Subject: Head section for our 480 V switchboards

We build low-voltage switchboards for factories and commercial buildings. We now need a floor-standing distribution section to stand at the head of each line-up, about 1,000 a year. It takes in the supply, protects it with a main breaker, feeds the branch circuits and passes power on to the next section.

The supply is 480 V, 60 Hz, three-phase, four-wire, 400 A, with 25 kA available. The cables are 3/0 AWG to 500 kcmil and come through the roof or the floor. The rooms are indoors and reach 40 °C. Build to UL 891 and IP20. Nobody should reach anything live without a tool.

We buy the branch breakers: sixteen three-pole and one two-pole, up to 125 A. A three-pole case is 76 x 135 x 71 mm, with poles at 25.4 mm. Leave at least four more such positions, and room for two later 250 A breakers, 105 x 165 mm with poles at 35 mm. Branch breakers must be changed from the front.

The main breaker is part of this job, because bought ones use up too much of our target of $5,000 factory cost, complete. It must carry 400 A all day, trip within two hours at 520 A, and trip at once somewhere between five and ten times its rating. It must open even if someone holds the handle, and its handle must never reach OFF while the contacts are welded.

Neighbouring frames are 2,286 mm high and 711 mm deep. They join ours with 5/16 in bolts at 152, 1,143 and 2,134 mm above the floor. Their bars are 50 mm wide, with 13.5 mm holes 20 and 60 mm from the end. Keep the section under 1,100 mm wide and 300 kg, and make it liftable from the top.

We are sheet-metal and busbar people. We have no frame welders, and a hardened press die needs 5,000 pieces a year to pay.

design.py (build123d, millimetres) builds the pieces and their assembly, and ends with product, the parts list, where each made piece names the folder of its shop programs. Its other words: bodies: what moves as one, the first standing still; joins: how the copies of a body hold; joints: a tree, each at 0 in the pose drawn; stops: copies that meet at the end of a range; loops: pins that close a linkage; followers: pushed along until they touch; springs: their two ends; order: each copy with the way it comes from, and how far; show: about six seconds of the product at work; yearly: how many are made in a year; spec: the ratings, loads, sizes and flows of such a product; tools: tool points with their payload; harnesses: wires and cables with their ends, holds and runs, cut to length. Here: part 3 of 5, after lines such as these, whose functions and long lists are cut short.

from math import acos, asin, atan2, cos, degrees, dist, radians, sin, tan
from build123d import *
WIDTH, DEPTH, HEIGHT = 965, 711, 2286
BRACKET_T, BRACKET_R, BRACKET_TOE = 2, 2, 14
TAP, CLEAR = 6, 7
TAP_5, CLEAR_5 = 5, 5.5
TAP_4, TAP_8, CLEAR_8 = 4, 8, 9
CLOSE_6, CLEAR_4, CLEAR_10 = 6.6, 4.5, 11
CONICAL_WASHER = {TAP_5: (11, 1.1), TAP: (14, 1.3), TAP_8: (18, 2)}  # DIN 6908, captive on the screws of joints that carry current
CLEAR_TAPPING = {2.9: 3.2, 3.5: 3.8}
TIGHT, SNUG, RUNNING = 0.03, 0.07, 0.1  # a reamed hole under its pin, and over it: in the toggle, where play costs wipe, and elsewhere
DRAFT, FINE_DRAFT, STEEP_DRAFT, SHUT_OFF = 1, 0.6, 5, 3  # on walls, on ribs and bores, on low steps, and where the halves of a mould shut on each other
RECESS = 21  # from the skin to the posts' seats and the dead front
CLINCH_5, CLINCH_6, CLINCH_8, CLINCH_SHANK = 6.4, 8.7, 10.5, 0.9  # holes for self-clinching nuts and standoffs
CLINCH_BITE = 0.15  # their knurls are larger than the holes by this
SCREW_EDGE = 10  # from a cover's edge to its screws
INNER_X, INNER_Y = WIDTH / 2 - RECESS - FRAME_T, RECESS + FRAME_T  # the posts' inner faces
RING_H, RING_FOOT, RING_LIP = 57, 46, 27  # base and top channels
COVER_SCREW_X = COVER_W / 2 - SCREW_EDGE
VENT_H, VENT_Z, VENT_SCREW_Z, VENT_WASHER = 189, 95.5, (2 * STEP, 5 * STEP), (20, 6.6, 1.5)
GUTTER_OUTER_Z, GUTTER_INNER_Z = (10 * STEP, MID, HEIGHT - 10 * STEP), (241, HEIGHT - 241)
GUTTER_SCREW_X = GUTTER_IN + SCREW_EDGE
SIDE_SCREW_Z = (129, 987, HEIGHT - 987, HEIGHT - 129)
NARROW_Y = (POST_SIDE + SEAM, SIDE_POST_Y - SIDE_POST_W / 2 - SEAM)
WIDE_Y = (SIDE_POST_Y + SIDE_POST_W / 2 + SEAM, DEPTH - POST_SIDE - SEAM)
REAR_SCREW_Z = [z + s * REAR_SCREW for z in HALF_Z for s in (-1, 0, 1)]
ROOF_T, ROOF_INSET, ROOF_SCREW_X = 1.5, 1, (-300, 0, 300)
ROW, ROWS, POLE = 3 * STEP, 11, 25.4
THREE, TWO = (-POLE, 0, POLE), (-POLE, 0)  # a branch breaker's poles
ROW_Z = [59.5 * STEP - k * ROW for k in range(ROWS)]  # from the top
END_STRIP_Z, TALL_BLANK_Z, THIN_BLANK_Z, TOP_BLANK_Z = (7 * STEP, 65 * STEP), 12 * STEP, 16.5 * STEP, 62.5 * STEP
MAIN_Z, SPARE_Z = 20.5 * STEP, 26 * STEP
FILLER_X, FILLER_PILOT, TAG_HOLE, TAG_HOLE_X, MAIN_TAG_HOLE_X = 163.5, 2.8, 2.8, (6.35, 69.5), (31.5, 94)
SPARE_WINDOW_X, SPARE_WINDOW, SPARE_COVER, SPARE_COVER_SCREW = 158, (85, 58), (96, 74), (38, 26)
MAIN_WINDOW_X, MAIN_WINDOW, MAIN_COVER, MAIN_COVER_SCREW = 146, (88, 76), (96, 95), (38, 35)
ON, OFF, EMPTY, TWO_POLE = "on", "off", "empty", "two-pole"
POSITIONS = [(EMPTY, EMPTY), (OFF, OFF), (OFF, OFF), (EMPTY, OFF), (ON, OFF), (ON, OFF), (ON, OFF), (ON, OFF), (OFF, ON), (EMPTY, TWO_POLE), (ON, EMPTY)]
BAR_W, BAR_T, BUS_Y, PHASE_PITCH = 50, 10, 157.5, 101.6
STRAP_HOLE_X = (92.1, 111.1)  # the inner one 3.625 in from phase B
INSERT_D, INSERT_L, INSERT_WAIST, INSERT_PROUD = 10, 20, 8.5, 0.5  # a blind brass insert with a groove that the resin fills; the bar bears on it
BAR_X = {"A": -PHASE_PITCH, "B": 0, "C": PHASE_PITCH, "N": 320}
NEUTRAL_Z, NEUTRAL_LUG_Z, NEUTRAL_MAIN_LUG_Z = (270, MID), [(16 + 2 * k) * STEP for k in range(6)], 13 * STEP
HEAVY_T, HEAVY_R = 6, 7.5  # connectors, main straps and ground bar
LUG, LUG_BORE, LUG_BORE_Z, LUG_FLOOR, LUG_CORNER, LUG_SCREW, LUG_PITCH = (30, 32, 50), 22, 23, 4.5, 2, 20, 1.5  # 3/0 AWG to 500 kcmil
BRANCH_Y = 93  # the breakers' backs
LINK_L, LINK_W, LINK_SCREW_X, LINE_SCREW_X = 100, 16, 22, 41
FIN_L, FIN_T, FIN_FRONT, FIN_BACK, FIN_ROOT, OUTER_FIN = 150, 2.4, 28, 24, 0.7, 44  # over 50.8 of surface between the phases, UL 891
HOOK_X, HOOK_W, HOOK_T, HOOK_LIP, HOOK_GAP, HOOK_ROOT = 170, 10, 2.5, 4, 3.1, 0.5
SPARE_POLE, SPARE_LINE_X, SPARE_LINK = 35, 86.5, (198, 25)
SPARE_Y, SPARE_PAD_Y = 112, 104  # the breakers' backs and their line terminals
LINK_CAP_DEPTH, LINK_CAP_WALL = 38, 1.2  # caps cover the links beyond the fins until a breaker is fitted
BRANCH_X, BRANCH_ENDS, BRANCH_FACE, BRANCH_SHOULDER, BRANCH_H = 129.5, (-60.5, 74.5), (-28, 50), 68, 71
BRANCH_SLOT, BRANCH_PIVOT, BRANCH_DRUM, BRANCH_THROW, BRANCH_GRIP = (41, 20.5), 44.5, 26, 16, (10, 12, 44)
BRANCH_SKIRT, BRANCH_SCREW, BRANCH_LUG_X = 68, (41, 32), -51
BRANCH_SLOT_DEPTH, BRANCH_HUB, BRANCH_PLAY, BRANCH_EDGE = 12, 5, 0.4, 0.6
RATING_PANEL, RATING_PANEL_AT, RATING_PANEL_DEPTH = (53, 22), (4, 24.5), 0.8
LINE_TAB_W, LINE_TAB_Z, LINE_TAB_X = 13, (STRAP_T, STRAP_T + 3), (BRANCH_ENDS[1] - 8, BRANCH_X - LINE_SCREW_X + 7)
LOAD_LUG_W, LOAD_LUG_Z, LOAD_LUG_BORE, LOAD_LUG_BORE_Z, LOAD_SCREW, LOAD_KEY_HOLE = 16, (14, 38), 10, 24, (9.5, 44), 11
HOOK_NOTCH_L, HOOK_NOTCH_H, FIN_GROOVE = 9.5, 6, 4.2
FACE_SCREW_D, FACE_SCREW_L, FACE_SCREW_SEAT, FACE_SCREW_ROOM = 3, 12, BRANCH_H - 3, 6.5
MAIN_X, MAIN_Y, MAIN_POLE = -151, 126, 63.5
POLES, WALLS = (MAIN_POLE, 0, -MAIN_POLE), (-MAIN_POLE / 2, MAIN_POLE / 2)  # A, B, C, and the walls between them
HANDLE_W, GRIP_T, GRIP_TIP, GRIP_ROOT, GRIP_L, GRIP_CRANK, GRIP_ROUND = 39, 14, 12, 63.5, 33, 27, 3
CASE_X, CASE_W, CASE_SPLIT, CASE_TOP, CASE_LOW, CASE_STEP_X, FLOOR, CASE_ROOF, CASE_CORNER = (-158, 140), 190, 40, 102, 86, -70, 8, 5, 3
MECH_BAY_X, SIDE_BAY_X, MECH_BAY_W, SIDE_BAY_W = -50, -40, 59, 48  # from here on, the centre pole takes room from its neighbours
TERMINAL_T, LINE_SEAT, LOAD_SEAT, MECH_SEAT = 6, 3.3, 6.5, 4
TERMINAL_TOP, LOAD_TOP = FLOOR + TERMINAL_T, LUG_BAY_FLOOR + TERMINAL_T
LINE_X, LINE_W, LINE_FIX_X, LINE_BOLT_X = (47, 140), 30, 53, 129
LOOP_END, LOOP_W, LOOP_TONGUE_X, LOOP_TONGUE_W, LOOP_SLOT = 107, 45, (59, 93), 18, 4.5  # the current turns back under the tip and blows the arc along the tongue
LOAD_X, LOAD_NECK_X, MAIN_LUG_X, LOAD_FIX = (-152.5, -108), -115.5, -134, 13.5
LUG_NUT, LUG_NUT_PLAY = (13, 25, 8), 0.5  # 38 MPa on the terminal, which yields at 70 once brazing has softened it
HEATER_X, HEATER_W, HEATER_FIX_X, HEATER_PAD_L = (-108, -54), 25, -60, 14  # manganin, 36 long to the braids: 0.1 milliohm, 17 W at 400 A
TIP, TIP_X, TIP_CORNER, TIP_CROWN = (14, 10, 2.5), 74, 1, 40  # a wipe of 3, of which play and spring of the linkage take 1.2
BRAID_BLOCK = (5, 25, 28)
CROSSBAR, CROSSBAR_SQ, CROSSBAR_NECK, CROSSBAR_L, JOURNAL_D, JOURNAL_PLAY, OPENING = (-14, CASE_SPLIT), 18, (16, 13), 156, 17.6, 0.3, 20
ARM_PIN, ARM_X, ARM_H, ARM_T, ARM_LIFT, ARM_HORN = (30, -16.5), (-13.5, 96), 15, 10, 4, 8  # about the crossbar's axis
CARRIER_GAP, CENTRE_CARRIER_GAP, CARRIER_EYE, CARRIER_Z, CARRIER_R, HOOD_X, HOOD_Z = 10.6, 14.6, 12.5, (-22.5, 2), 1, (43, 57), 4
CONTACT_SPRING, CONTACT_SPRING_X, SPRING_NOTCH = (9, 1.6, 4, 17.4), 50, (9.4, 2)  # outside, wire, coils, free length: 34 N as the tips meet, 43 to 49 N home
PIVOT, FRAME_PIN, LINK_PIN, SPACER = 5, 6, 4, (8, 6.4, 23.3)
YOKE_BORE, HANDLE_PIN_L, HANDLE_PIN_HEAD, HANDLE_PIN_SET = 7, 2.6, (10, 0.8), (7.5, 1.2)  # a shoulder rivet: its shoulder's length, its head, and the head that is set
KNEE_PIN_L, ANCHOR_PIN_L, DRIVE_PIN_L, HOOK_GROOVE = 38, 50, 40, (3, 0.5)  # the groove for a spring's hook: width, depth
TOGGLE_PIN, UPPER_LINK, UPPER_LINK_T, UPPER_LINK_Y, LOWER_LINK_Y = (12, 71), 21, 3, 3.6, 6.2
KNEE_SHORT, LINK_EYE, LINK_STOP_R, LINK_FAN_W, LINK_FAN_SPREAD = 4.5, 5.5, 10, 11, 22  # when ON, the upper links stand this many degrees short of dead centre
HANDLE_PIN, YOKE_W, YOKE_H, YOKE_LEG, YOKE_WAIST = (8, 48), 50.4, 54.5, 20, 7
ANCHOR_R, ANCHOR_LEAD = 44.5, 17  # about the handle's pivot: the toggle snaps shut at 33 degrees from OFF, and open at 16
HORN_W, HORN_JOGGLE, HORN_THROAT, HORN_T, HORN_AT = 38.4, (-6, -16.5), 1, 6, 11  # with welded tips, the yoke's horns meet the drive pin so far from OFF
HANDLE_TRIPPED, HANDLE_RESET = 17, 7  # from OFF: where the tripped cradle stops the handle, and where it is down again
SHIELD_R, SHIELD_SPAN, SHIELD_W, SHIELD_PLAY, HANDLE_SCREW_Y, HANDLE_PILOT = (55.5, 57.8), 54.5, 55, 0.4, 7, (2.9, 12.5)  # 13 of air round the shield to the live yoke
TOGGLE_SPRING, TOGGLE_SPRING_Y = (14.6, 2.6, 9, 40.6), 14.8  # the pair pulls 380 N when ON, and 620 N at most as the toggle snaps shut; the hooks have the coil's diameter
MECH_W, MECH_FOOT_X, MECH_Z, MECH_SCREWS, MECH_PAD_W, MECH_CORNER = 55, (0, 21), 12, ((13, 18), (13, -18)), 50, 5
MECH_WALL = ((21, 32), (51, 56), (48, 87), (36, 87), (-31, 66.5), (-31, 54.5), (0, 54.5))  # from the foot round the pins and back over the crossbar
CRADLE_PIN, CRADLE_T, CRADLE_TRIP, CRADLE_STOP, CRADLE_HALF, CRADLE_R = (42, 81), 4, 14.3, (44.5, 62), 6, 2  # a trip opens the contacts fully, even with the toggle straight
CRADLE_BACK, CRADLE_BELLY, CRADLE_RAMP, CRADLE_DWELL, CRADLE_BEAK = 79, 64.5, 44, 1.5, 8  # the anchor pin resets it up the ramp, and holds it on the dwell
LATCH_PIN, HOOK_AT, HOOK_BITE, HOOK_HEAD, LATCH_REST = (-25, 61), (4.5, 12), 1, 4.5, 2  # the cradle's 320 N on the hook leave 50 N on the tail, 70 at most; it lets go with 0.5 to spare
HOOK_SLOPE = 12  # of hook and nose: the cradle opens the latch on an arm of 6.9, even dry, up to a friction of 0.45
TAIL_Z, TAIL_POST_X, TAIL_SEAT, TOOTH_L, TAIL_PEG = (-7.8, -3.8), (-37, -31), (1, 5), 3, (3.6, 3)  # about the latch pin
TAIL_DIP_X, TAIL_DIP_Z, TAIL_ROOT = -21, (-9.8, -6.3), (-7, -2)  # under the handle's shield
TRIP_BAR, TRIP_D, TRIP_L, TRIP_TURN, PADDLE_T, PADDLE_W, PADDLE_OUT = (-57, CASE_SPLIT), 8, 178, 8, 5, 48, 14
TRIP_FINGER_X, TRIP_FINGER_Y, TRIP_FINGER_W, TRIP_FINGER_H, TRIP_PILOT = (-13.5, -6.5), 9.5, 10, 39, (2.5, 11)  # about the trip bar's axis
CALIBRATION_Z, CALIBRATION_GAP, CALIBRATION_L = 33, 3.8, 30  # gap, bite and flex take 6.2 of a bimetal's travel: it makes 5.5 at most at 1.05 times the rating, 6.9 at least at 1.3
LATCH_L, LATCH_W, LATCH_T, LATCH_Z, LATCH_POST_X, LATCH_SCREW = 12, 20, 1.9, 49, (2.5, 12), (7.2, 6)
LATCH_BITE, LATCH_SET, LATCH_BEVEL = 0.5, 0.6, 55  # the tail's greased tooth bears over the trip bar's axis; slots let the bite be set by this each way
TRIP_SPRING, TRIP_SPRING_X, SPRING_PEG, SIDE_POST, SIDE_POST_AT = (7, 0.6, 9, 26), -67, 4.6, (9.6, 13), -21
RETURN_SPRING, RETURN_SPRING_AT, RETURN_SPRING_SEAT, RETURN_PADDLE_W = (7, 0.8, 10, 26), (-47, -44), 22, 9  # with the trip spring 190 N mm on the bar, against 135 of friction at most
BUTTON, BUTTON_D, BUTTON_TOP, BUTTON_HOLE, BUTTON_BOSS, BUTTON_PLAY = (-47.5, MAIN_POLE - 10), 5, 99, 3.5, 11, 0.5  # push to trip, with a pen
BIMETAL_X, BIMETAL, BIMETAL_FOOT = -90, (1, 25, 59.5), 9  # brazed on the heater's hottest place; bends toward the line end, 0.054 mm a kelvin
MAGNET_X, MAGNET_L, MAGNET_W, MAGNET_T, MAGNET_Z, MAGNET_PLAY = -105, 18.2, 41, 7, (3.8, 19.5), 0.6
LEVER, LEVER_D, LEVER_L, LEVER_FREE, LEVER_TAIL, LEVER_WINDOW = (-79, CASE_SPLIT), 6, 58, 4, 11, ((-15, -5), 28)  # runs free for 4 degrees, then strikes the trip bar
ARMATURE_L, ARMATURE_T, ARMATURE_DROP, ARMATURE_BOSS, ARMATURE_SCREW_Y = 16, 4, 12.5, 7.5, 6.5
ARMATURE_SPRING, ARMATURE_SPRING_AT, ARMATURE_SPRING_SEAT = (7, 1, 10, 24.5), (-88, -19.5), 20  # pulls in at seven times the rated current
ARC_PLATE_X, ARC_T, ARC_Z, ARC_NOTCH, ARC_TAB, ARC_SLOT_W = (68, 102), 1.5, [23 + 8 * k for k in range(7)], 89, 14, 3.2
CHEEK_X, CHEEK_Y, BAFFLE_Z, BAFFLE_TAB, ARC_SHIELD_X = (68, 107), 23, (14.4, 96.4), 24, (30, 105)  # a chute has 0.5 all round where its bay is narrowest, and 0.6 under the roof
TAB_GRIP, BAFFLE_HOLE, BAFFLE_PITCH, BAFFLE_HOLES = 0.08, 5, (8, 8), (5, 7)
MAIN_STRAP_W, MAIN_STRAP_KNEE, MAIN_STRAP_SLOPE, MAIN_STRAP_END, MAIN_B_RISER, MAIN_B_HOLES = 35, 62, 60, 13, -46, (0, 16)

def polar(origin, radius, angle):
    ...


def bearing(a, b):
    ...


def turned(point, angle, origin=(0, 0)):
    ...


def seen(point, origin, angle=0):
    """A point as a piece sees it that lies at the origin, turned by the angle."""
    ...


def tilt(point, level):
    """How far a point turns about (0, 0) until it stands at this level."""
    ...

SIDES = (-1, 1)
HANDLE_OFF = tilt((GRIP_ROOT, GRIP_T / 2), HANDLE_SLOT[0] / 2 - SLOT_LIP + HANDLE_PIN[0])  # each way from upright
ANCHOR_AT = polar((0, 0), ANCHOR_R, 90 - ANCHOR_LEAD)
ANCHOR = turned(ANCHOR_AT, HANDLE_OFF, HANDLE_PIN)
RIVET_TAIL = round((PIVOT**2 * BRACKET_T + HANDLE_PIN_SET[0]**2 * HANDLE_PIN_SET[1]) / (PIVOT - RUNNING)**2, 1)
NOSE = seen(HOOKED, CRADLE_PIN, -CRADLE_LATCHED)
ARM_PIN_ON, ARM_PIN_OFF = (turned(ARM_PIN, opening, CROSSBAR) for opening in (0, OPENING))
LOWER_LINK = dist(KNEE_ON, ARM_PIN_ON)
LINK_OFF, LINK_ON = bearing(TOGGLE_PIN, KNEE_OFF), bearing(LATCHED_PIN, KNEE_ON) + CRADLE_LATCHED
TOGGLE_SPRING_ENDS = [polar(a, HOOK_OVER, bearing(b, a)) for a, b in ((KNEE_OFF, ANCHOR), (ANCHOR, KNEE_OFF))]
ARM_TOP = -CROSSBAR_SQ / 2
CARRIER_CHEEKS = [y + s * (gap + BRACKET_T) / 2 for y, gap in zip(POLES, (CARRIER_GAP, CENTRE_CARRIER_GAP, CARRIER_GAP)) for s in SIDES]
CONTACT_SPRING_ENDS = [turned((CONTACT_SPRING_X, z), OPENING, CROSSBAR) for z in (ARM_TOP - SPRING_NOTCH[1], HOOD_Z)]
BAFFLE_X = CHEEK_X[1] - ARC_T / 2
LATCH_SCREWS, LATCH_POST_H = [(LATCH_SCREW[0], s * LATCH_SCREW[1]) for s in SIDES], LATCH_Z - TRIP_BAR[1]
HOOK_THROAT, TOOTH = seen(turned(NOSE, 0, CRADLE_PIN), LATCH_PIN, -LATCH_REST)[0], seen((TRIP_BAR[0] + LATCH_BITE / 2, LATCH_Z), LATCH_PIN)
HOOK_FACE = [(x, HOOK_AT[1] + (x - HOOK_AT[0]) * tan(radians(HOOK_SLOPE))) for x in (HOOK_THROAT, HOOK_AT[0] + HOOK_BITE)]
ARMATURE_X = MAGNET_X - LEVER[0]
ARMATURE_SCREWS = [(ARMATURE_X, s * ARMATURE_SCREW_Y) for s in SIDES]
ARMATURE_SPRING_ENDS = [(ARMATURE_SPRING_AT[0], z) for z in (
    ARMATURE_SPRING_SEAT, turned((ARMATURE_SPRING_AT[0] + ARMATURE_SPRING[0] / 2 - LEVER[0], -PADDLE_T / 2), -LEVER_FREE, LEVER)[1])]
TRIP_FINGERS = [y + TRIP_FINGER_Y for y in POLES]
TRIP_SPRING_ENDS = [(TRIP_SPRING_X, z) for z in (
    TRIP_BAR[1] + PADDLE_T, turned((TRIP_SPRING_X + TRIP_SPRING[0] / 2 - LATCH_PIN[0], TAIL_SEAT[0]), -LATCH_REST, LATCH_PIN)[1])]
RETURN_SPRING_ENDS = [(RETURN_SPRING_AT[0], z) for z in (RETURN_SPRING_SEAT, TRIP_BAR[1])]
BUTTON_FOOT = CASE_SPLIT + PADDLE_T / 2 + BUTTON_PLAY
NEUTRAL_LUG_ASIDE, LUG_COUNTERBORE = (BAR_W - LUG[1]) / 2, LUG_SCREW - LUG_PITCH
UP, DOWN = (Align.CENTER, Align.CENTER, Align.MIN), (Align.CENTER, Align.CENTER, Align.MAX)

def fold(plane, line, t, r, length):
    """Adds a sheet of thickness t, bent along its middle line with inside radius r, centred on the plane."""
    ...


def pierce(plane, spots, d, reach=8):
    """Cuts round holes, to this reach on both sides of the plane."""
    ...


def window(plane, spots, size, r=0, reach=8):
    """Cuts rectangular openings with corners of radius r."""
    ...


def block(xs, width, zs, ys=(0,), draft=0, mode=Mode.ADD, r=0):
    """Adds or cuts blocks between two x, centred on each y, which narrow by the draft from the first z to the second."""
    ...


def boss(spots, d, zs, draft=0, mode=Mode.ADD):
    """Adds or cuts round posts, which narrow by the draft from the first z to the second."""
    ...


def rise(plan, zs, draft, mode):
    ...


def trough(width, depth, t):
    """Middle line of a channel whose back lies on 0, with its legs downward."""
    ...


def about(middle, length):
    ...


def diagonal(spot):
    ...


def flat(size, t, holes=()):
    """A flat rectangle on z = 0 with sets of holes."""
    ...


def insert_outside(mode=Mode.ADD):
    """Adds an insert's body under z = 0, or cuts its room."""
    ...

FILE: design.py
# The mechanism, the poles and the trip unit

def make_handle_yoke():
    """One side of it, about its pivot: in one piece it would be too deep for the brake. The ear holds the anchor pin;
    below the pivot the leg is joggled in, as a horn behind the drive pin."""
    h, (upper, lower), (pin_x, pin_z) = BRACKET_T / 2, HORN_JOGGLE, seen(ARM_PIN_ON, HANDLE_PIN, HANDLE_OFF - HORN_AT)
    face, toe, neck, knuckle = pin_x - PIVOT / 2, pin_z - PIVOT / 2, YOKE_H - 3 * BRACKET_T, lower - BRACKET_T
    section = [(SHIELD_PLAY, YOKE_H - h), (YOKE_W / 2 - h, YOKE_H - h), (YOKE_W / 2 - h, upper), (HORN_W / 2 - h, lower), (HORN_W / 2 - h, toe)]
    ear = [(ANCHOR_AT[0] + LINK_EYE, ANCHOR_AT[1] - LINK_EYE), (ANCHOR_AT[0] + LINK_EYE, neck)]
    with BuildPart() as yoke:
        fold(Plane.YZ, section, BRACKET_T, BRACKET_R, 2 * YOKE_LEG)
        with BuildSketch(Plane.XZ) as leg:
            Polygon((face - HORN_T, toe), (face, toe), (face, pin_z + 1), (HORN_THROAT, knuckle), (YOKE_WAIST, 0), *ear, (YOKE_LEG / 2, neck),
                    (YOKE_LEG / 2, YOKE_H + 1), (-YOKE_LEG / 2, YOKE_H + 1), (-YOKE_LEG / 2, neck), (-YOKE_WAIST, 0), (-HORN_T, upper + BRACKET_T),
                    (-HORN_T, knuckle), align=None)
            fillet([leg.vertices().sort_by_distance(corner)[0] for corner in ear], MECH_CORNER)
        extrude(amount=YOKE_W, both=True, mode=Mode.INTERSECT)
        pierce(Plane.XZ, [(0, 0)], YOKE_BORE, YOKE_W)
        pierce(Plane.XZ, [ANCHOR_AT], PIVOT - TIGHT, YOKE_W)
        pierce(Plane.XY.offset(YOKE_H), [(0, HANDLE_SCREW_Y)], CLEAR_TAPPING[3.5])
    return yoke.part


def make_mirrored_handle_yoke():
    with BuildPart() as yoke:
        add(make_handle_yoke())
        mirror(about=Plane.XZ, mode=Mode.REPLACE)
    return yoke.part


def make_mechanism_frame():
    """Its foot stops 26 short of the centre pole's line terminal."""
    (back, front), high = MECH_FOOT_X, max(z for _, z in MECH_WALL) + 1
    with BuildPart() as frame:
        fold(Plane.YZ, [(y, MECH_Z - z) for y, z in trough(MECH_W, high - MECH_Z, BRACKET_T)], BRACKET_T, BRACKET_R, 2 * MECH_W)
        with BuildSketch(Plane.XZ) as wall:
            Polygon((back, 0), (front, 0), *MECH_WALL, align=None)
            fillet([wall.vertices().sort_by_distance(corner)[0] for corner in MECH_WALL], MECH_CORNER)
        extrude(amount=MECH_W, both=True, mode=Mode.INTERSECT)
        pierce(Plane.XZ, [HANDLE_PIN], PIVOT, MECH_W)
        pierce(Plane.XZ, [CRADLE_PIN, CRADLE_STOP, LATCH_PIN], FRAME_PIN - TIGHT, MECH_W)
        pierce(Plane.XY.offset(MECH_Z), MECH_SCREWS, CLINCH_5)
    return frame.part


def make_cradle():
    """About its pivot. The nose lies under the hook, and after a trip the arc below it holds the hook aside; the heel ends the trip."""
    nose_x, reach, pivot = NOSE[0], dist((0, 0), NOSE), seen(HANDLE_PIN, CRADLE_PIN)
    back, belly, eye_x = CRADLE_BACK - CRADLE_PIN[1], CRADLE_BELLY - CRADLE_PIN[1], TOGGLE_PIN[0] - CRADLE_PIN[0]
    ramp = polar(seen(turned(ANCHOR_AT, HANDLE_OFF - HANDLE_TRIPPED, HANDLE_PIN), CRADLE_PIN, -CRADLE_TRIP), -PIVOT / 2, 90 - CRADLE_RAMP)
    root, dwell = (ramp[0] + (ramp[1] - back) / tan(radians(CRADLE_RAMP)), back), ANCHOR_R - PIVOT / 2
    crest = polar(pivot, dwell, bearing(HANDLE_PIN, ANCHOR) + CRADLE_DWELL)
    stop_x, stop_z = seen(CRADLE_STOP, CRADLE_PIN, -CRADLE_TRIP)
    heel, chin, beak = stop_x + FRAME_PIN / 2, turned(NOSE, CRADLE_TRIP + 1), polar(NOSE, CRADLE_BEAK, HOOK_SLOPE)
    corners = [(chin[0] + CRADLE_HALF / 2, chin[1]), (nose_x + 2 * CRADLE_BEAK, belly), (eye_x + CRADLE_HALF, belly), (0, -1.5 * CRADLE_HALF), (heel, stop_z + FRAME_PIN),
               (heel, stop_z - FRAME_PIN / 2), (heel + CRADLE_HALF, stop_z - FRAME_PIN / 2), (heel + CRADLE_HALF, stop_z + FRAME_PIN), (CRADLE_HALF - 1, 1)]
    with BuildPart() as cradle:
        with BuildSketch(Plane.XZ) as outline:
            Polygon(root, polar(root, 30, 180 - CRADLE_RAMP), polar(crest, 5, 90), crest, beak, (eye_x, belly), align=None)
            with Locations(pivot):
                Circle(dwell, mode=Mode.INTERSECT)
            Polygon(beak, polar(NOSE, -1, HOOK_SLOPE), (nose_x - 1, chin[1]), *corners, (0, back), root, align=None)
            Circle(reach, mode=Mode.INTERSECT)
            fillet([outline.vertices().sort_by_distance(corner)[0] for corner in [*corners[1:-1], root]], CRADLE_R)
            Circle(CRADLE_HALF)
        extrude(amount=CRADLE_T / 2, both=True)
        pierce(Plane.XZ, [(0, 0)], FRAME_PIN + SNUG)
        pierce(Plane.XZ, [seen(TOGGLE_PIN, CRADLE_PIN)], PIVOT + SNUG)
        pierce(Plane.XZ, [(eye_x - LINK_STOP_R, TOGGLE_PIN[1] - CRADLE_PIN[1])], LINK_PIN)
    return cradle.part


def make_primary_latch():
    """About its pin, as it stands latched. The cradle's pull on the sloping hook tries to open it; the tooth of its tail rests on the trip bar's latch."""
    (under, over), (seat, crown), (peg_w, peg_l), (post_back, post_front) = TAIL_Z, TAIL_SEAT, TAIL_PEG, TAIL_POST_X
    (hook_x, hook_z), peg = HOOK_AT, TRIP_SPRING_X - LATCH_PIN[0]
    flank, end = turned(TOOTH, -tilt(TOOTH, under))[0], peg - TRIP_SPRING[0] / 2 - 1
    corners = [(-1, hook_z + HOOK_HEAD), TAIL_ROOT, (TAIL_DIP_X, TAIL_DIP_Z[1]), (post_front, over), (post_front, crown), (end, crown), (TAIL_DIP_X, TAIL_DIP_Z[0])]
    roots = [(peg - peg_w / 2, seat), (peg + peg_w / 2, seat), (post_back, seat)]
    with BuildPart() as latch:
        with BuildSketch(Plane.XZ) as outline:
            Polygon((0, -LINK_EYE + 0.5), (HOOK_THROAT, 0), *HOOK_FACE, (hook_x, hook_z + HOOK_HEAD), *corners[:-1], (end, seat),
                    roots[0], (peg - peg_w / 2, seat - peg_l), (peg + peg_w / 2, seat - peg_l), *roots[1:],
                    (post_back, under), (TOOTH[0] - TOOTH_L, TOOTH[1]), TOOTH, (flank, under), (flank + TOOTH_L, under), corners[-1], align=None)
            for spots, r in ((corners, CRADLE_R), (roots, CRADLE_R / 4)):
                fillet([outline.vertices().sort_by_distance(spot)[0] for spot in spots], r)
            Circle(LINK_EYE)
        extrude(amount=CRADLE_T / 2, both=True)
        pierce(Plane.XZ, [(0, 0)], FRAME_PIN + SNUG)
    return latch.part


def make_cradle_spacer():
    return ring(*SPACER)


def make_upper_link():
    """From the cradle along x to the knee. The ends of the arc slot stop the toggle, folded and straight."""
    first, last = 180 - LINK_ON, 180 - LINK_OFF
    play = degrees(RUNNING / LINK_STOP_R)
    with BuildPart() as link:
        with BuildSketch(Plane.XZ):
            with Locations((UPPER_LINK / 2, 0)):
                SlotCenterToCenter(UPPER_LINK, 2 * LINK_EYE)
            with BuildLine(mode=Mode.PRIVATE):
                track = CenterArc((0, 0), LINK_STOP_R, first + play, last - first - 2 * play)
            SlotArc(track, LINK_FAN_W)
            Polygon((0, 0), *[polar((0, 0), LINK_STOP_R, a) for a in (first - LINK_FAN_SPREAD, (first + last) / 2, last + LINK_FAN_SPREAD)], align=None)
            SlotArc(track, LINK_PIN + 2 * RUNNING, mode=Mode.SUBTRACT)
        extrude(amount=UPPER_LINK_T / 2, both=True)
        pierce(Plane.XZ, [(0, 0)], PIVOT - TIGHT)
        pierce(Plane.XZ, [(UPPER_LINK, 0)], PIVOT + SNUG)
    return link.part


def make_lower_link():
    """From the knee along x to the centre arm's pin."""
    with BuildPart() as link:
        with BuildSketch(Plane.XZ):
            with Locations((LOWER_LINK / 2, 0)):
                SlotCenterToCenter(LOWER_LINK, 2 * LINK_EYE)
        extrude(amount=BRACKET_T / 2, both=True)
        pierce(Plane.XZ, [(0, 0)], PIVOT - TIGHT)
        pierce(Plane.XZ, [(LOWER_LINK, 0)], PIVOT + SNUG)
    return link.part


def spring_pin(length):
    """A pin with a groove for the hook of each toggle spring."""
    width, depth = HOOK_GROOVE
    with BuildPart() as pin:
        Cylinder(PIVOT / 2, length)
        chamfer(pin.edges().filter_by(GeomType.CIRCLE), PIVOT / 10)
        with Locations(*[(0, 0, s * TOGGLE_SPRING_Y) for s in SIDES]):
            Torus(PIVOT / 2 - depth + width / 2, width / 2, mode=Mode.SUBTRACT)
    return pin.part


def make_knee_pin():
    return spring_pin(KNEE_PIN_L)


def make_anchor_pin():
    return spring_pin(ANCHOR_PIN_L)


def make_handle_pin(riveted=True):
    """Goes through yoke and frame from inside. Its shoulder bears on the frame's inner face (z = 0), and its tail is riveted over outside."""
    (head, head_t), (set_d, set_t), tail = HANDLE_PIN_HEAD, HANDLE_PIN_SET, PIVOT - RUNNING
    with BuildPart() as pin:
        boss([(0, 0)], head, (-HANDLE_PIN_L - head_t, -HANDLE_PIN_L))
        boss([(0, 0)], YOKE_BORE - RUNNING, (-HANDLE_PIN_L, 0))
        if riveted:
            boss([(0, 0)], PIVOT, (0, BRACKET_T))
            boss([(0, 0)], set_d, (BRACKET_T, BRACKET_T + set_t))
        else:
            boss([(0, 0)], tail, (0, RIVET_TAIL))
    return pin.part


def make_crossbar():
    """Moulded through the three carriers, on its diagonal: square in the poles, round in the walls between them."""
    inner, outer, diagonal_w = MECH_BAY_W / 2 - 1.5 * JOURNAL_PLAY, MAIN_POLE - SIDE_BAY_W / 2 + 1, 1.5 * CROSSBAR_SQ
    with BuildPart() as bar:
        for s in SIDES:
            for y0, y1 in ((-CROSSBAR_L / 2, -outer), (-inner, inner), (outer, CROSSBAR_L / 2)):
                block(about(0, diagonal_w), y1 - y0, (0, s * diagonal_w / 2), [(y0 + y1) / 2], DRAFT)
        Box(CROSSBAR_SQ, 2 * CROSSBAR_L, CROSSBAR_SQ, rotation=(0, 45, 0), mode=Mode.INTERSECT)
        Cylinder(JOURNAL_D / 2, 2 * outer + 2, rotation=(90, 0, 0))
        with Locations(*[(0, y) for y in CARRIER_CHEEKS]):
            Box(diagonal_w, BRACKET_T, diagonal_w, mode=Mode.SUBTRACT)
            Box(CROSSBAR_NECK[0], BRACKET_T, CROSSBAR_NECK[1], rotation=(0, 45, 0))
    return bar.part


def carrier(gap):
    """Two cheeks round the crossbar, joined by a hood that seats the contact spring."""
    width, crown, (bottom, top), (near, far) = gap + 2 * BRACKET_T, CROSSBAR_SQ / 2, CARRIER_Z, HOOD_X
    hood = [(y, z + HOOD_Z + BRACKET_T) for y, z in trough(width, HOOD_Z - ARM_TOP, BRACKET_T)]
    corners = [(-CARRIER_EYE, crown), (-CARRIER_EYE, -CARRIER_EYE), (ARM_PIN[0] - PIVOT, bottom), (ARM_PIN[0] + 2 * PIVOT, bottom), (far, ARM_TOP - PIVOT)]
    with BuildPart() as part:
        fold(Plane.YZ.offset((near + far) / 2), hood, BRACKET_T, CARRIER_R, far - near)
        with BuildSketch(*[Plane.XZ.offset(s * (width - BRACKET_T) / 2) for s in SIDES]) as cheek:
            Polygon((crown, crown), *corners, (far, top), (CROSSBAR_SQ - top, top), align=None)
            fillet([cheek.vertices().sort_by_distance(corner)[0] for corner in corners], CRADLE_R)
            Rectangle(*CROSSBAR_NECK, mode=Mode.SUBTRACT)
        extrude(amount=BRACKET_T / 2, both=True)
        pierce(Plane.XZ, [ARM_PIN], PIVOT - TIGHT, width)
        pierce(Plane.XY.offset(HOOD_Z), [(CONTACT_SPRING_X, 0)], PIVOT)
    return part.part


def make_arm_carrier():
    return carrier(CARRIER_GAP)


def make_centre_carrier():
    """Wider, so that it shuts the lower links in beside the arm."""
    return carrier(CENTRE_CARRIER_GAP)


def make_contact_arm():
    """About the crossbar's axis. Its tail rests against the crossbar until the tips meet."""
    with BuildPart() as arm:
        block(ARM_X, ARM_T, (ARM_TOP - ARM_H, ARM_TOP))
        chamfer(arm.edges().filter_by(Axis.Y).group_by(Axis.X)[-1].sort_by(Axis.Z)[-1], ARM_HORN)
        window(Plane.XZ, [(CONTACT_SPRING_X, ARM_TOP)], (SPRING_NOTCH[0], 2 * SPRING_NOTCH[1]))
        pierce(Plane.XZ, [ARM_PIN], PIVOT + SNUG)
    return arm.part


def make_braid_block():
    """Brazed across an arm's tail, it takes both braids close behind the crossbar."""
    with BuildPart() as tail:
        Box(*BRAID_BLOCK, align=(Align.MAX, Align.CENTER, Align.MIN))
    return tail.part


def make_contact_tip():
    """Crowned along the arm, so that two tips meet near their middles at any wipe."""
    length, width, high = TIP
    with BuildPart() as tip:
        block(about(0, length), width, (0, 2 * high), r=TIP_CORNER)
        with Locations((0, 0, high - TIP_CROWN)):
            Cylinder(TIP_CROWN, 2 * width, rotation=(90, 0, 0), mode=Mode.INTERSECT)
    return tip.part


def make_line_terminal():
    """Two legs lead the current round to the root of the tongue, which carries the tip and runs on under the arc plates."""
    root, end = LOOP_TONGUE_X
    with BuildPart() as terminal:
        block((LINE_X[0], LOOP_END), LOOP_W, (0, TERMINAL_T))
        block(LINE_X, LINE_W, (0, TERMINAL_T))
        block((root, end + LOOP_SLOT), LOOP_TONGUE_W + 2 * LOOP_SLOT, (0, TERMINAL_T), mode=Mode.SUBTRACT)
        block(LOOP_TONGUE_X, LOOP_TONGUE_W, (0, TERMINAL_T))
        fillet(terminal.edges().filter_by(Axis.Z), 1)
        pierce(Plane.XY, [(LINE_FIX_X, 0)], TAP_5)
        pierce(Plane.XY, [(LINE_BOLT_X, 0)], CLEAR_8)
    return terminal.part


def make_arc_shield():
    """Covers the sill and the line terminal's loop, and leaves only the tip and its runner bare."""
    with BuildPart() as shield:
        block(ARC_SHIELD_X, LOOP_W, (0, ARC_T))
        block((TIP_X - TIP[0] / 2 - 1, 2 * ARC_SHIELD_X[1]), LOOP_TONGUE_W - 2, (0, ARC_T), mode=Mode.SUBTRACT)
        fillet(shield.edges().filter_by(Axis.Z), 2)
    return shield.part


def make_load_terminal():
    """Screwed to the base before and behind the lug's screw, so that no force of the cable reaches the heater."""
    with BuildPart() as terminal:
        block((LOAD_X[0], LOAD_NECK_X), LUG[1], (0, TERMINAL_T), r=1)
        block((LOAD_NECK_X, LOAD_X[1]), HEATER_W, (0, TERMINAL_T))
        pierce(Plane.XY, [(x, 0) for x in about(MAIN_LUG_X, 2 * LOAD_FIX)], TAP_5)
        pierce(Plane.XY, [(MAIN_LUG_X, 0)], CLEAR_8)
    return terminal.part


def make_lug_nut():
    """A plate across the load terminal's back. It lies in a pocket of the base, which stops it turning, and never meets the heat of brazing."""
    return flat(LUG_NUT[:2], LUG_NUT[2], [([(0, 0)], TAP_8)])

def make_heater():
    """Carries the pole's whole current from the load terminal to the braids, under the bimetal's foot; it is also the one turn of the trip magnet."""
    with BuildPart() as heater:
        block(HEATER_X, HEATER_W, (0, TERMINAL_T))
        pierce(Plane.XY, [(HEATER_FIX_X, 0)], TAP_5)
    return heater.part


def make_bimetal():
    t, width, high = BIMETAL
    with BuildPart() as strip:
        fold(Plane.XZ, [(BIMETAL_FOOT, t / 2), (0, t / 2), (0, high)], t, BRACKET_R, width)
    return strip.part


def make_magnet_yoke():
    """Thick and short in the legs, so that it doesn't saturate below the pickup."""
    bottom, top = MAGNET_Z
    with BuildPart() as yoke:
        block(about(0, MAGNET_L), MAGNET_W, MAGNET_Z)
        block(about(0, MAGNET_L), MAGNET_W - 2 * MAGNET_T, (bottom + MAGNET_T, top), mode=Mode.SUBTRACT)
    return yoke.part


def make_armature():
    return flat((ARMATURE_L, MAGNET_W), ARMATURE_T, [([(0, s * ARMATURE_SCREW_Y) for s in SIDES], CLEAR_TAPPING[2.9])])


def shaft(d, length):
    """Adds a moulded shaft along y, its ends drafted from z = 0."""
    for s in SIDES:
        block((-d, d), length, (0, s * d), draft=DRAFT)
    with BuildSketch(Plane.XZ) as section:
        Circle(d / 2)
    extrude(section.sketch, amount=length, both=True, mode=Mode.INTERSECT)


def make_armature_lever(drilled=True):
    """About its trunnions. A frame round the bimetal carries the armature; two tails reach under the trip bar's paddle, beside the braids."""
    (pilot, pilot_l), (window_x, window_w) = TRIP_PILOT, LEVER_WINDOW
    tail_w = (PADDLE_W - window_w) / 2
    with BuildPart() as lever:
        shaft(LEVER_D, LEVER_L)
        for s in SIDES:
            block((ARMATURE_X - ARMATURE_BOSS, 0), PADDLE_W, (0, s * PADDLE_T / 2), draft=DRAFT, r=1)
            block(window_x, window_w, (0, s * PADDLE_T / 2), draft=-DRAFT, mode=Mode.SUBTRACT, r=1)
        block((-LEVER_D / 3, LEVER_TAIL), tail_w - 1, (0, -PADDLE_T), about(0, PADDLE_W - tail_w), DRAFT, r=1)
        boss(ARMATURE_SCREWS, ARMATURE_BOSS, (0, -ARMATURE_DROP), DRAFT)
        boss([(ARMATURE_SPRING_AT[0] - LEVER[0], ARMATURE_SPRING_AT[1])], SPRING_PEG, (0, -PADDLE_T), STEEP_DRAFT)
        if drilled:
            boss(ARMATURE_SCREWS, pilot, (-ARMATURE_DROP, pilot_l - ARMATURE_DROP), mode=Mode.SUBTRACT)
    return lever.part


def make_latch(bevelled=True):
    """About the trip bar's axis, with the ground face that holds the primary latch on z = 0. Its edge is relieved for the falling tooth."""
    with BuildPart() as latch:
        block((-LATCH_BITE / 2, LATCH_L), LATCH_W, (0, -LATCH_T), r=1)
        with BuildSketch():
            with Locations(*LATCH_SCREWS):
                SlotCenterToCenter(2 * LATCH_SET, CLEAR_TAPPING[2.9])
        extrude(amount=-LATCH_T, mode=Mode.SUBTRACT)
        if bevelled:
            split(bisect_by=Plane((-LATCH_BITE / 2, 0, 0)).rotated((0, LATCH_BEVEL, 0)))
    return latch.part


def make_trip_bar(drilled=True):
    """About its axis. In each pole a paddle lies over the armature lever's tails and a finger faces the bimetal; the centre's post carries the latch."""
    with BuildPart() as bar:
        shaft(TRIP_D, TRIP_L)
        block((-PADDLE_OUT, -TRIP_D / 2 - 0.5), PADDLE_W, (0, PADDLE_T), POLES, DRAFT, r=1)
        block((-TRIP_D, 0), PADDLE_W - 2, (0, TRIP_D / 2 - 0.5), POLES, DRAFT, r=1)  # lower, where the primary latch's tooth falls
        block((0, PADDLE_OUT), PADDLE_W, (0, PADDLE_T / 2), POLES[:1], DRAFT, r=1)  # between the button and the stop
        block((0, PADDLE_OUT), RETURN_PADDLE_W, (0, TRIP_D / 2 - 0.5), RETURN_SPRING_AT[1:], DRAFT, r=1)  # over the return spring
        boss([(RETURN_SPRING_AT[0] - TRIP_BAR[0], RETURN_SPRING_AT[1])], SPRING_PEG, (0, -TAIL_PEG[1]), STEEP_DRAFT)
        block(TRIP_FINGER_X, TRIP_FINGER_W, (0, TRIP_FINGER_H), TRIP_FINGERS, FINE_DRAFT, r=1)
        block(LATCH_POST_X, LATCH_W, (0, LATCH_POST_H - LATCH_T), draft=DRAFT, r=1)
        boss([(TRIP_SPRING_X - TRIP_BAR[0], 0)], SPRING_PEG, (PADDLE_T, PADDLE_T + TAIL_PEG[1]), STEEP_DRAFT)
        if drilled:
            pierce(Plane.XY, LATCH_SCREWS, TRIP_PILOT[0], LATCH_POST_H)
            pierce(Plane.YZ, [(y, CALIBRATION_Z) for y in TRIP_FINGERS], CLEAR_4, PADDLE_OUT)
    return bar.part


def make_trip_button():
    with BuildPart() as button:
        boss([(0, 0)], BUTTON_D, (BUTTON_FOOT, BUTTON_TOP))
    return button.part


def make_arc_plate():
    near, far = ARC_PLATE_X
    with BuildPart() as splitter:
        with BuildSketch():
            with Locations(((near + far) / 2, 0)):
                Rectangle(far - near, 2 * CHEEK_Y)
                Rectangle(ARC_TAB, 2 * (CHEEK_Y + ARC_T))
            Polygon((near, -12), (ARC_NOTCH - 1, -6.5), (ARC_NOTCH + 3, 0), (ARC_NOTCH - 1, 6.5), (near, 12), align=None, mode=Mode.SUBTRACT)
        extrude(amount=ARC_T / 2, both=True)
    return splitter.part


def make_arc_cheek():
    """The round ends of each slot grip the corners of a plate's tab and centre it."""
    grip = ARC_SLOT_W * cos(asin(ARC_T / ARC_SLOT_W))
    with BuildPart() as cheek:
        block(CHEEK_X, ARC_T, (FLOOR, BAFFLE_Z[1]))
        with BuildSketch(Plane.XZ):
            with Locations(*[(sum(ARC_PLATE_X) / 2, z) for z in ARC_Z]):
                SlotCenterToCenter(ARC_TAB - TAB_GRIP - grip, ARC_SLOT_W)
        extrude(amount=ARC_T, both=True, mode=Mode.SUBTRACT)
        window(Plane.XZ, [(BAFFLE_X, sum(BAFFLE_Z) / 2)], (ARC_T, BAFFLE_TAB - TAB_GRIP))
    return cheek.part


def make_arc_baffle():
    with BuildPart() as baffle:
        with BuildSketch(Plane.YZ):
            Rectangle(2 * CHEEK_Y, BAFFLE_Z[1] - BAFFLE_Z[0])
            Rectangle(2 * (CHEEK_Y + ARC_T), BAFFLE_TAB)
            with GridLocations(*BAFFLE_PITCH, *BAFFLE_HOLES):
                Circle(BAFFLE_HOLE / 2, mode=Mode.SUBTRACT)
        extrude(amount=ARC_T / 2, both=True)
    return baffle.part


def ring(outer, inner, high):
    with BuildPart() as tube:
        with BuildSketch():
            Circle(outer / 2)
            Circle(inner / 2, mode=Mode.SUBTRACT)
        extrude(amount=high)
    return tube.part


def spring(size, ends):
    return ring(size[0], size[0] - 2 * size[1], dist(*ends))


def make_contact_spring():
    return spring(CONTACT_SPRING, CONTACT_SPRING_ENDS)


def make_toggle_spring():
    return spring(TOGGLE_SPRING, TOGGLE_SPRING_ENDS)


def make_armature_spring():
    return spring(ARMATURE_SPRING, ARMATURE_SPRING_ENDS)


def make_trip_spring():
    return spring(TRIP_SPRING, TRIP_SPRING_ENDS)


def make_return_spring():
    return spring(RETURN_SPRING, RETURN_SPRING_ENDS)


# ---------------------------------------------------------------- Bought units and standard parts

def rocker(radius, hub, span, width, z, mode=Mode.ADD):
    """Adds or cuts a sector with a hub, about an axis along y."""
    with BuildSketch(Plane.XZ) as section:
        with Locations((0, z)):
            Circle(radius)
            Polygon((0, 0), *[polar((0, 0), 2 * radius, 90 + k * span) for k in (-1, 0, 1)], align=None, mode=Mode.INTERSECT)
            Circle(hub)
    extrude(section.sketch, amount=width / 2, both=True, mode=mode)


def on_outer_poles(spot, poles):
    return [(spot[0], spot[1] * y / POLE) for y in poles if y]


def face_screw_spots(poles):
    return on_outer_poles(BRANCH_SCREW, poles)


def make_branch_case(poles=THREE):
    middle, width = [sum(poles) / len(poles)], len(poles) * POLE - BRANCH_PLAY
    face, post = Plane.XY.offset(BRANCH_H), BRANCH_X - HOOK_X - HOOK_T
    with BuildPart() as case:
        block(BRANCH_ENDS, width, (0, BRANCH_SHOULDER), middle)
        block(BRANCH_FACE, width, (BRANCH_SHOULDER, BRANCH_H), middle)
        chamfer(case.edges().group_by(Axis.Z)[-1], BRANCH_EDGE)
        window(face, [(0, 0)], BRANCH_SLOT, reach=BRANCH_SLOT_DEPTH)
        rocker(BRANCH_DRUM + BRANCH_PLAY, BRANCH_HUB + RUNNING, BRANCH_SKIRT + BRANCH_THROW, BRANCH_SLOT[1], BRANCH_PIVOT, Mode.SUBTRACT)
        window(face, on_outer_poles(RATING_PANEL_AT, poles), RATING_PANEL, reach=RATING_PANEL_DEPTH)
        boss(face_screw_spots(poles), FACE_SCREW_ROOM, (BRANCH_H, FACE_SCREW_SEAT), mode=Mode.SUBTRACT)
        pierce(Plane.XY.offset(FACE_SCREW_SEAT), face_screw_spots(poles), FACE_SCREW_D, FACE_SCREW_L + 2)
        block(LINE_TAB_X, LINE_TAB_W, LINE_TAB_Z, poles, mode=Mode.SUBTRACT)
        block((BRANCH_ENDS[0], BRANCH_LUG_X + LOAD_LUG_W / 2), LOAD_LUG_W, LOAD_LUG_Z, poles, mode=Mode.SUBTRACT)
        boss([(BRANCH_LUG_X, y) for y in poles], LOAD_KEY_HOLE, (BRANCH_SHOULDER, LOAD_LUG_Z[1]), mode=Mode.SUBTRACT)
        block((post - BRANCH_PLAY, post + HOOK_NOTCH_L), HOOK_W + 1, (0, HOOK_NOTCH_H), poles, mode=Mode.SUBTRACT)  # for the barrier's hook
        block((post - HOOK_LIP - 1, post), HOOK_W + 1, (HOOK_GAP - RUNNING, HOOK_NOTCH_H), poles, mode=Mode.SUBTRACT)
        block((BRANCH_X - FIN_L / 2 - 1, BRANCH_ENDS[1]), FIN_GROOVE, (0, FIN_FRONT + 1), about(0, POLE), mode=Mode.SUBTRACT)  # for the barrier's fins
    return case.part


def make_branch_terminals(poles=THREE):
    """A line tab and a load lug for each pole."""
    with BuildPart() as terminals:
        block(LINE_TAB_X, LINE_TAB_W, LINE_TAB_Z, poles)
        pierce(Plane.XY, [(BRANCH_X - LINE_SCREW_X, y) for y in poles], CLEAR_5)
        block(about(BRANCH_LUG_X, LOAD_LUG_W), LOAD_LUG_W, LOAD_LUG_Z, poles)
        boss([(BRANCH_LUG_X, y) for y in poles], LOAD_SCREW[0], (LOAD_LUG_Z[1], LOAD_SCREW[1]))
        pierce(Plane.YZ.offset(BRANCH_LUG_X), [(y, LOAD_LUG_BORE_Z) for y in poles], LOAD_LUG_BORE)
    return terminals.part


def make_branch_handle():
    thick, width, reach = BRANCH_GRIP
    with BuildPart() as handle:
        block((-thick / 2, thick / 2), width, (BRANCH_DRUM - 3, reach), draft=SHUT_OFF)
        fillet(handle.edges().group_by(Axis.Z)[-1], GRIP_ROUND / 2)
        rocker(BRANCH_DRUM, BRANCH_HUB, BRANCH_SKIRT, BRANCH_SLOT[1] - BRANCH_PLAY, 0)
    return handle.part


def make_face_screw():
    return make_pan_screw(FACE_SCREW_D, FACE_SCREW_L, 6, 2.2)


def hexagon(flats, zs, mode=Mode.ADD, corners=6):
    with BuildSketch(Plane.XY.offset(zs[0])) as plan:
        RegularPolygon(flats / 2, corners, major_radius=False)
    rise(plan, zs, 0, mode)


def cross(top, size):
    for slot in ((size, size / 5), (size / 5, size)):
        window(Plane.XY.offset(top), [(0, 0)], slot, reach=0.4 * size)


def make_flange_bolt(length):  # DIN 6921 M6
    flats, high, flange, edge = 10, 6.6, 14.2, 1.1
    with BuildPart() as bolt:
        Cylinder(TAP / 2, length, align=DOWN)
        Cylinder(flange / 2, edge, align=UP)
        hexagon(flats, (0, high))
    return bolt.part


def make_hex_bolt(d, length):  # ISO 4017
    flats, high = {6: (10, 4), 8: (13, 5.3), 10: (16, 6.4), 12: (18, 7.5)}[d]
    with BuildPart() as bolt:
        Cylinder(d / 2, length, align=DOWN)
        hexagon(flats, (0, high))
    return bolt.part


def make_joint_screw(d, plain):  # a screw with a captive conical washer, DIN 6900-5, pressed flat
    outer, thick = CONICAL_WASHER[d]
    with BuildPart() as screw:
        Cylinder(outer / 2, thick, align=UP)
        with Locations((0, 0, thick)):
            add(plain)
    return screw.part


def make_pan_screw(d, length, head, high, point=0):
    with BuildPart() as screw:
        Cylinder(head / 2, high, align=UP)
        fillet(screw.edges().sort_by(Axis.Z)[-1], high / 2)
        cross(high, d)
        Cylinder(d / 2, length - point, align=DOWN)
        if point:
            with Locations((0, 0, -length)):
                Cone(d / 10, d / 2, point, align=UP)
    return screw.part


def make_button_screw(d, length, head, high):  # ISO 7380
    with BuildPart() as screw:
        Cylinder(head / 2, high, align=UP)
        fillet(screw.edges().sort_by(Axis.Z)[-1], 0.85 * high)
        hexagon(0.6 * d, (high, high / 4), Mode.SUBTRACT)
        Cylinder(d / 2, length, align=DOWN)
    return screw.part


def make_cap_screw(d, length, head, high):  # ISO 4762 or, with a low head, DIN 7984
    with BuildPart() as screw:
        Cylinder(d / 2, length, align=DOWN)
        Cylinder(head / 2, high, align=UP)
        hexagon(5, (high, high - 3.5), Mode.SUBTRACT)
    return screw.part


def make_set_screw(d, length):  # ISO 4026
    with BuildPart() as screw:
        Cylinder(d / 2, length, align=DOWN)
        hexagon(d / 2, (0, -0.39 * length), Mode.SUBTRACT)
    return screw.part


def make_nut(d, flats, high, flange=0, corners=6):
    with BuildPart() as nut:
        hexagon(flats, (0, high), corners=corners)
        if flange:
            Cylinder(flange / 2, 1, align=UP)
        pierce(Plane.XY, [(0, 0)], d, high)
    return nut.part


def make_pin(d, length):  # ISO 2338 or, hardened, ISO 8734
    with BuildPart() as pin:
        Cylinder(d / 2, length, align=UP)
        chamfer(pin.edges().filter_by(GeomType.CIRCLE), d / 10)
    return pin.part


def make_slotted_pin(d, length):  # ISO 8752, as it sits in its hole
    with BuildPart() as pin:
        Cylinder(d / 2, length, align=UP)
        chamfer(pin.edges().filter_by(GeomType.CIRCLE), d / 10)
        pierce(Plane.XY, [(0, 0)], 0.6 * d, length)
        block((0, d), d / 10, (0, length), mode=Mode.SUBTRACT)
    return pin.part


def make_grooved_pin():  # ISO 8746, 5 x 10
    with BuildPart() as pin:
        with BuildSketch(Plane.XZ):
            with BuildLine():
                TangentArc((0, 3), (4.4, 0), tangent=(1, 0))
                Polyline((4.4, 0), (2.5, 0), (2.5, -8.5), (1.9, -10), (0, -10), (0, 3))
            make_face()
        revolve(axis=Axis.Z)
    return pin.part


def make_clinch_nut(d, shank, body, high):
    with BuildPart() as nut:
        Cylinder(body / 2, high, align=UP)
        Cylinder((shank + CLINCH_BITE) / 2, CLINCH_SHANK, align=DOWN)
        pierce(Plane.XY, [(0, 0)], d)
    return nut.part


def make_stud(d, length):  # self-clinching, its head flush with the sheet
    with BuildPart() as stud:
        Cylinder(d / 2, length, align=UP)
        Cylinder((d + CLINCH_BITE) / 2, CLINCH_SHANK, align=UP)
    return stud.part


def make_link_cap():  # as it sits, stretched over a link's end
    with BuildPart() as cap:
        block((-LINK_CAP_DEPTH, LINK_CAP_WALL), SPARE_LINK[1] + 2 * LINK_CAP_WALL, about(0, HEAVY_T + 2 * LINK_CAP_WALL))
        fillet(cap.edges() - cap.edges().group_by(Axis.X)[0], LINK_CAP_WALL)
        block((-LINK_CAP_DEPTH, 0), SPARE_LINK[1], about(0, HEAVY_T), mode=Mode.SUBTRACT)
    return cap.part


def make_insert():
    with BuildPart() as insert:
        insert_outside()
        boss([(0, 0)], TAP, (0, 2 - INSERT_L), mode=Mode.SUBTRACT)
    return insert.part


def make_insulator(size, thread):
    with BuildPart() as post:
        Cylinder(0.4 * size, size, align=UP)
        hexagon(size * cos(radians(22.5)), (0.3 * size, 0.7 * size), corners=8)
        for z in (0, size):
            pierce(Plane.XY.offset(z), [(0, 0)], thread, 0.35 * size)
    return post.part


def make_conduit_fitting(size):
    """A compression connector: shoulder on z = 0, thread below, gland nut on top."""
    body, high = size["body"], size["high"]
    with BuildPart() as fitting:
        Cylinder(body / 2, high, align=UP)
        fillet(fitting.edges().sort_by(Axis.Z)[-1], 3)
        boss([(0, 0)], body + 2, (0, high - 20), mode=Mode.SUBTRACT)
        boss([(0, 0)], body - 6, (0, high - 20))
        for zs in ((0, 8), (high - 20, high - 8)):
            hexagon(body + 0.5, zs, corners=8)
        Cylinder(size["thread"] / 2, 14, align=DOWN)
        pierce(Plane.XY, [(0, 0)], size["bore"], high)
    return fitting.part


def make_conduit_nut(size, high=4):
    return make_nut(size["thread"], size["nut"] * cos(radians(22.5)), high, corners=8)


# ---------------------------------------------------------------- Places of the copies

FRONT, RIGHT, REAR, LEFT = (Rot(0, 0, a) * Rot(90, 0, 0) for a in (0, 90, 180, 270))
FLIP, HALF_TURN = Rot(180, 0, 0), Rot(0, 0, 180)
ROUND = Pos(0, DEPTH, 0) * HALF_TURN  # front left to rear right
OVER = Pos(0, 0, HEIGHT) * Rot(0, 180, 0)  # bottom left to top right
FOURFOLD = (Location(), ROUND, OVER, OVER * ROUND)
MAIN = Pos(MAIN_X, MAIN_Y, MAIN_Z) * FRONT


def front(x, y, z, turn=0):
    return Pos(x, y, z) * FRONT * Rot(0, 0, turn)


def rear(x, y, z):
    return Pos(x, y, z) * REAR


def pair(x, y, zs):
    """Left and right, the left one turned end for end."""
    return [front(s * x, y, z, 90 - 90 * s) for z in zs for s in SIDES]


def flanks(x, ys, zs):
    return [Pos(s * x, y, z) * way for s, way in zip(SIDES, (LEFT, RIGHT)) for y in ys for z in zs]


def swung(at, angle=0, y=0):
    """A place in the main breaker, turned from X toward Z."""
    return MAIN * Pos(at[0], y, at[1]) * Rot(0, -angle, 0)


def pinned(at, length, y=0):
    return swung(at, 0, y + length / 2) * Rot(90, 0, 0)


def stretched(ends, y):
    return swung(ends[0], bearing(*ends) - 90, y)


def on_each(places, *offsets):
    return [place * offset for place in places for offset in offsets]


SLOTS = [(s, z, held) for z, row in zip(ROW_Z, POSITIONS) for s, held in zip(SIDES, row)]
BRANCHES = [(front(s * BRANCH_X, BRANCH_Y, z, 90 + 90 * s), s, held) for s, z, held in SLOTS if held != EMPTY]
BRANCH_KINDS = {"Branch breaker": ([b for b in BRANCHES if b[2] != TWO_POLE], THREE), "Two-pole breaker": ([b for b in BRANCHES if b[2] == TWO_POLE], TWO)}
PLATES = {"End strip": [front(0, RECESS, z, turn) for z, turn in zip(END_STRIP_Z, (0, 180))], "Twin plate": [front(0, RECESS, z) for z in ROW_Z],
          **{name: [front(0, RECESS, z)] for name, z in (("Tall blank", TALL_BLANK_Z), ("Thin blank", THIN_BLANK_Z), ("Main plate", MAIN_Z),
                                                        ("Spare plate", SPARE_Z), ("Top blank", TOP_BLANK_Z))}}
CORNERS = [Pos(-INNER_X, INNER_Y, RING_H) * Rot(0, 0, -45), Pos(INNER_X, INNER_Y, RING_H) * Rot(0, 0, 45)]
POST_FIXINGS = [*pair(COVER_SCREW_X, 0, VENT_SCREW_Z + GUTTER_OUTER_Z), *on_each([ROUND], *pair(COVER_SCREW_X, 0, REAR_SCREW_Z)),
                *flanks(WIDTH / 2, [y - s * SCREW_EDGE for edges in (NARROW_Y, WIDE_Y) for s, y in zip(SIDES, edges)], SIDE_SCREW_Z)]
VENT_FIXINGS, STRIP_FIXINGS = pair(COVER_SCREW_X, 0, [HEIGHT - z for z in VENT_SCREW_Z]), pair(GUTTER_SCREW_X, 0, GUTTER_INNER_Z)
SPARE_COVER_AT, MAIN_COVER_AT = front(SPARE_WINDOW_X, RECESS, SPARE_Z), front(MAIN_WINDOW_X, RECESS, MAIN_Z)
WINDOW_SCREWS = [at * Pos(*spot) for at, corner in ((SPARE_COVER_AT, SPARE_COVER_SCREW), (MAIN_COVER_AT, MAIN_COVER_SCREW)) for spot in diagonal(corner)]
FILLERS = [front(s * FILLER_X, RECESS, z + pole, 90 + 90 * s) for s, z, held in SLOTS for pole in {EMPTY: THREE, TWO_POLE: [-POLE]}.get(held, [])]
KITS = [front(0, BUS_Y, z) for z in ROW_Z]
KIT_HALVES = on_each(KITS, Location(), HALF_TURN)
KIT_H, SPARE_H = BUS_Y - BRANCH_Y, BUS_Y - SPARE_PAD_Y
SPARE_KIT = front(0, BUS_Y, SPARE_Z)
SPARE_HALVES = [SPARE_KIT, SPARE_KIT * HALF_TURN]
MAIN_STRAP_FEET = [[-x for x in STRAP_HOLE_X], MAIN_B_HOLES, STRAP_HOLE_X]
GROUND_TOP, ROOF_TOP = RING_H + HEAVY_T, HEIGHT + ROOF_T
LUGS = [*[swung((MAIN_LUG_X, LOAD_TOP), 0, y) for y in POLES], front(BAR_X["N"] + NEUTRAL_LUG_ASIDE, BUS_Y, NEUTRAL_MAIN_LUG_Z, -90)]
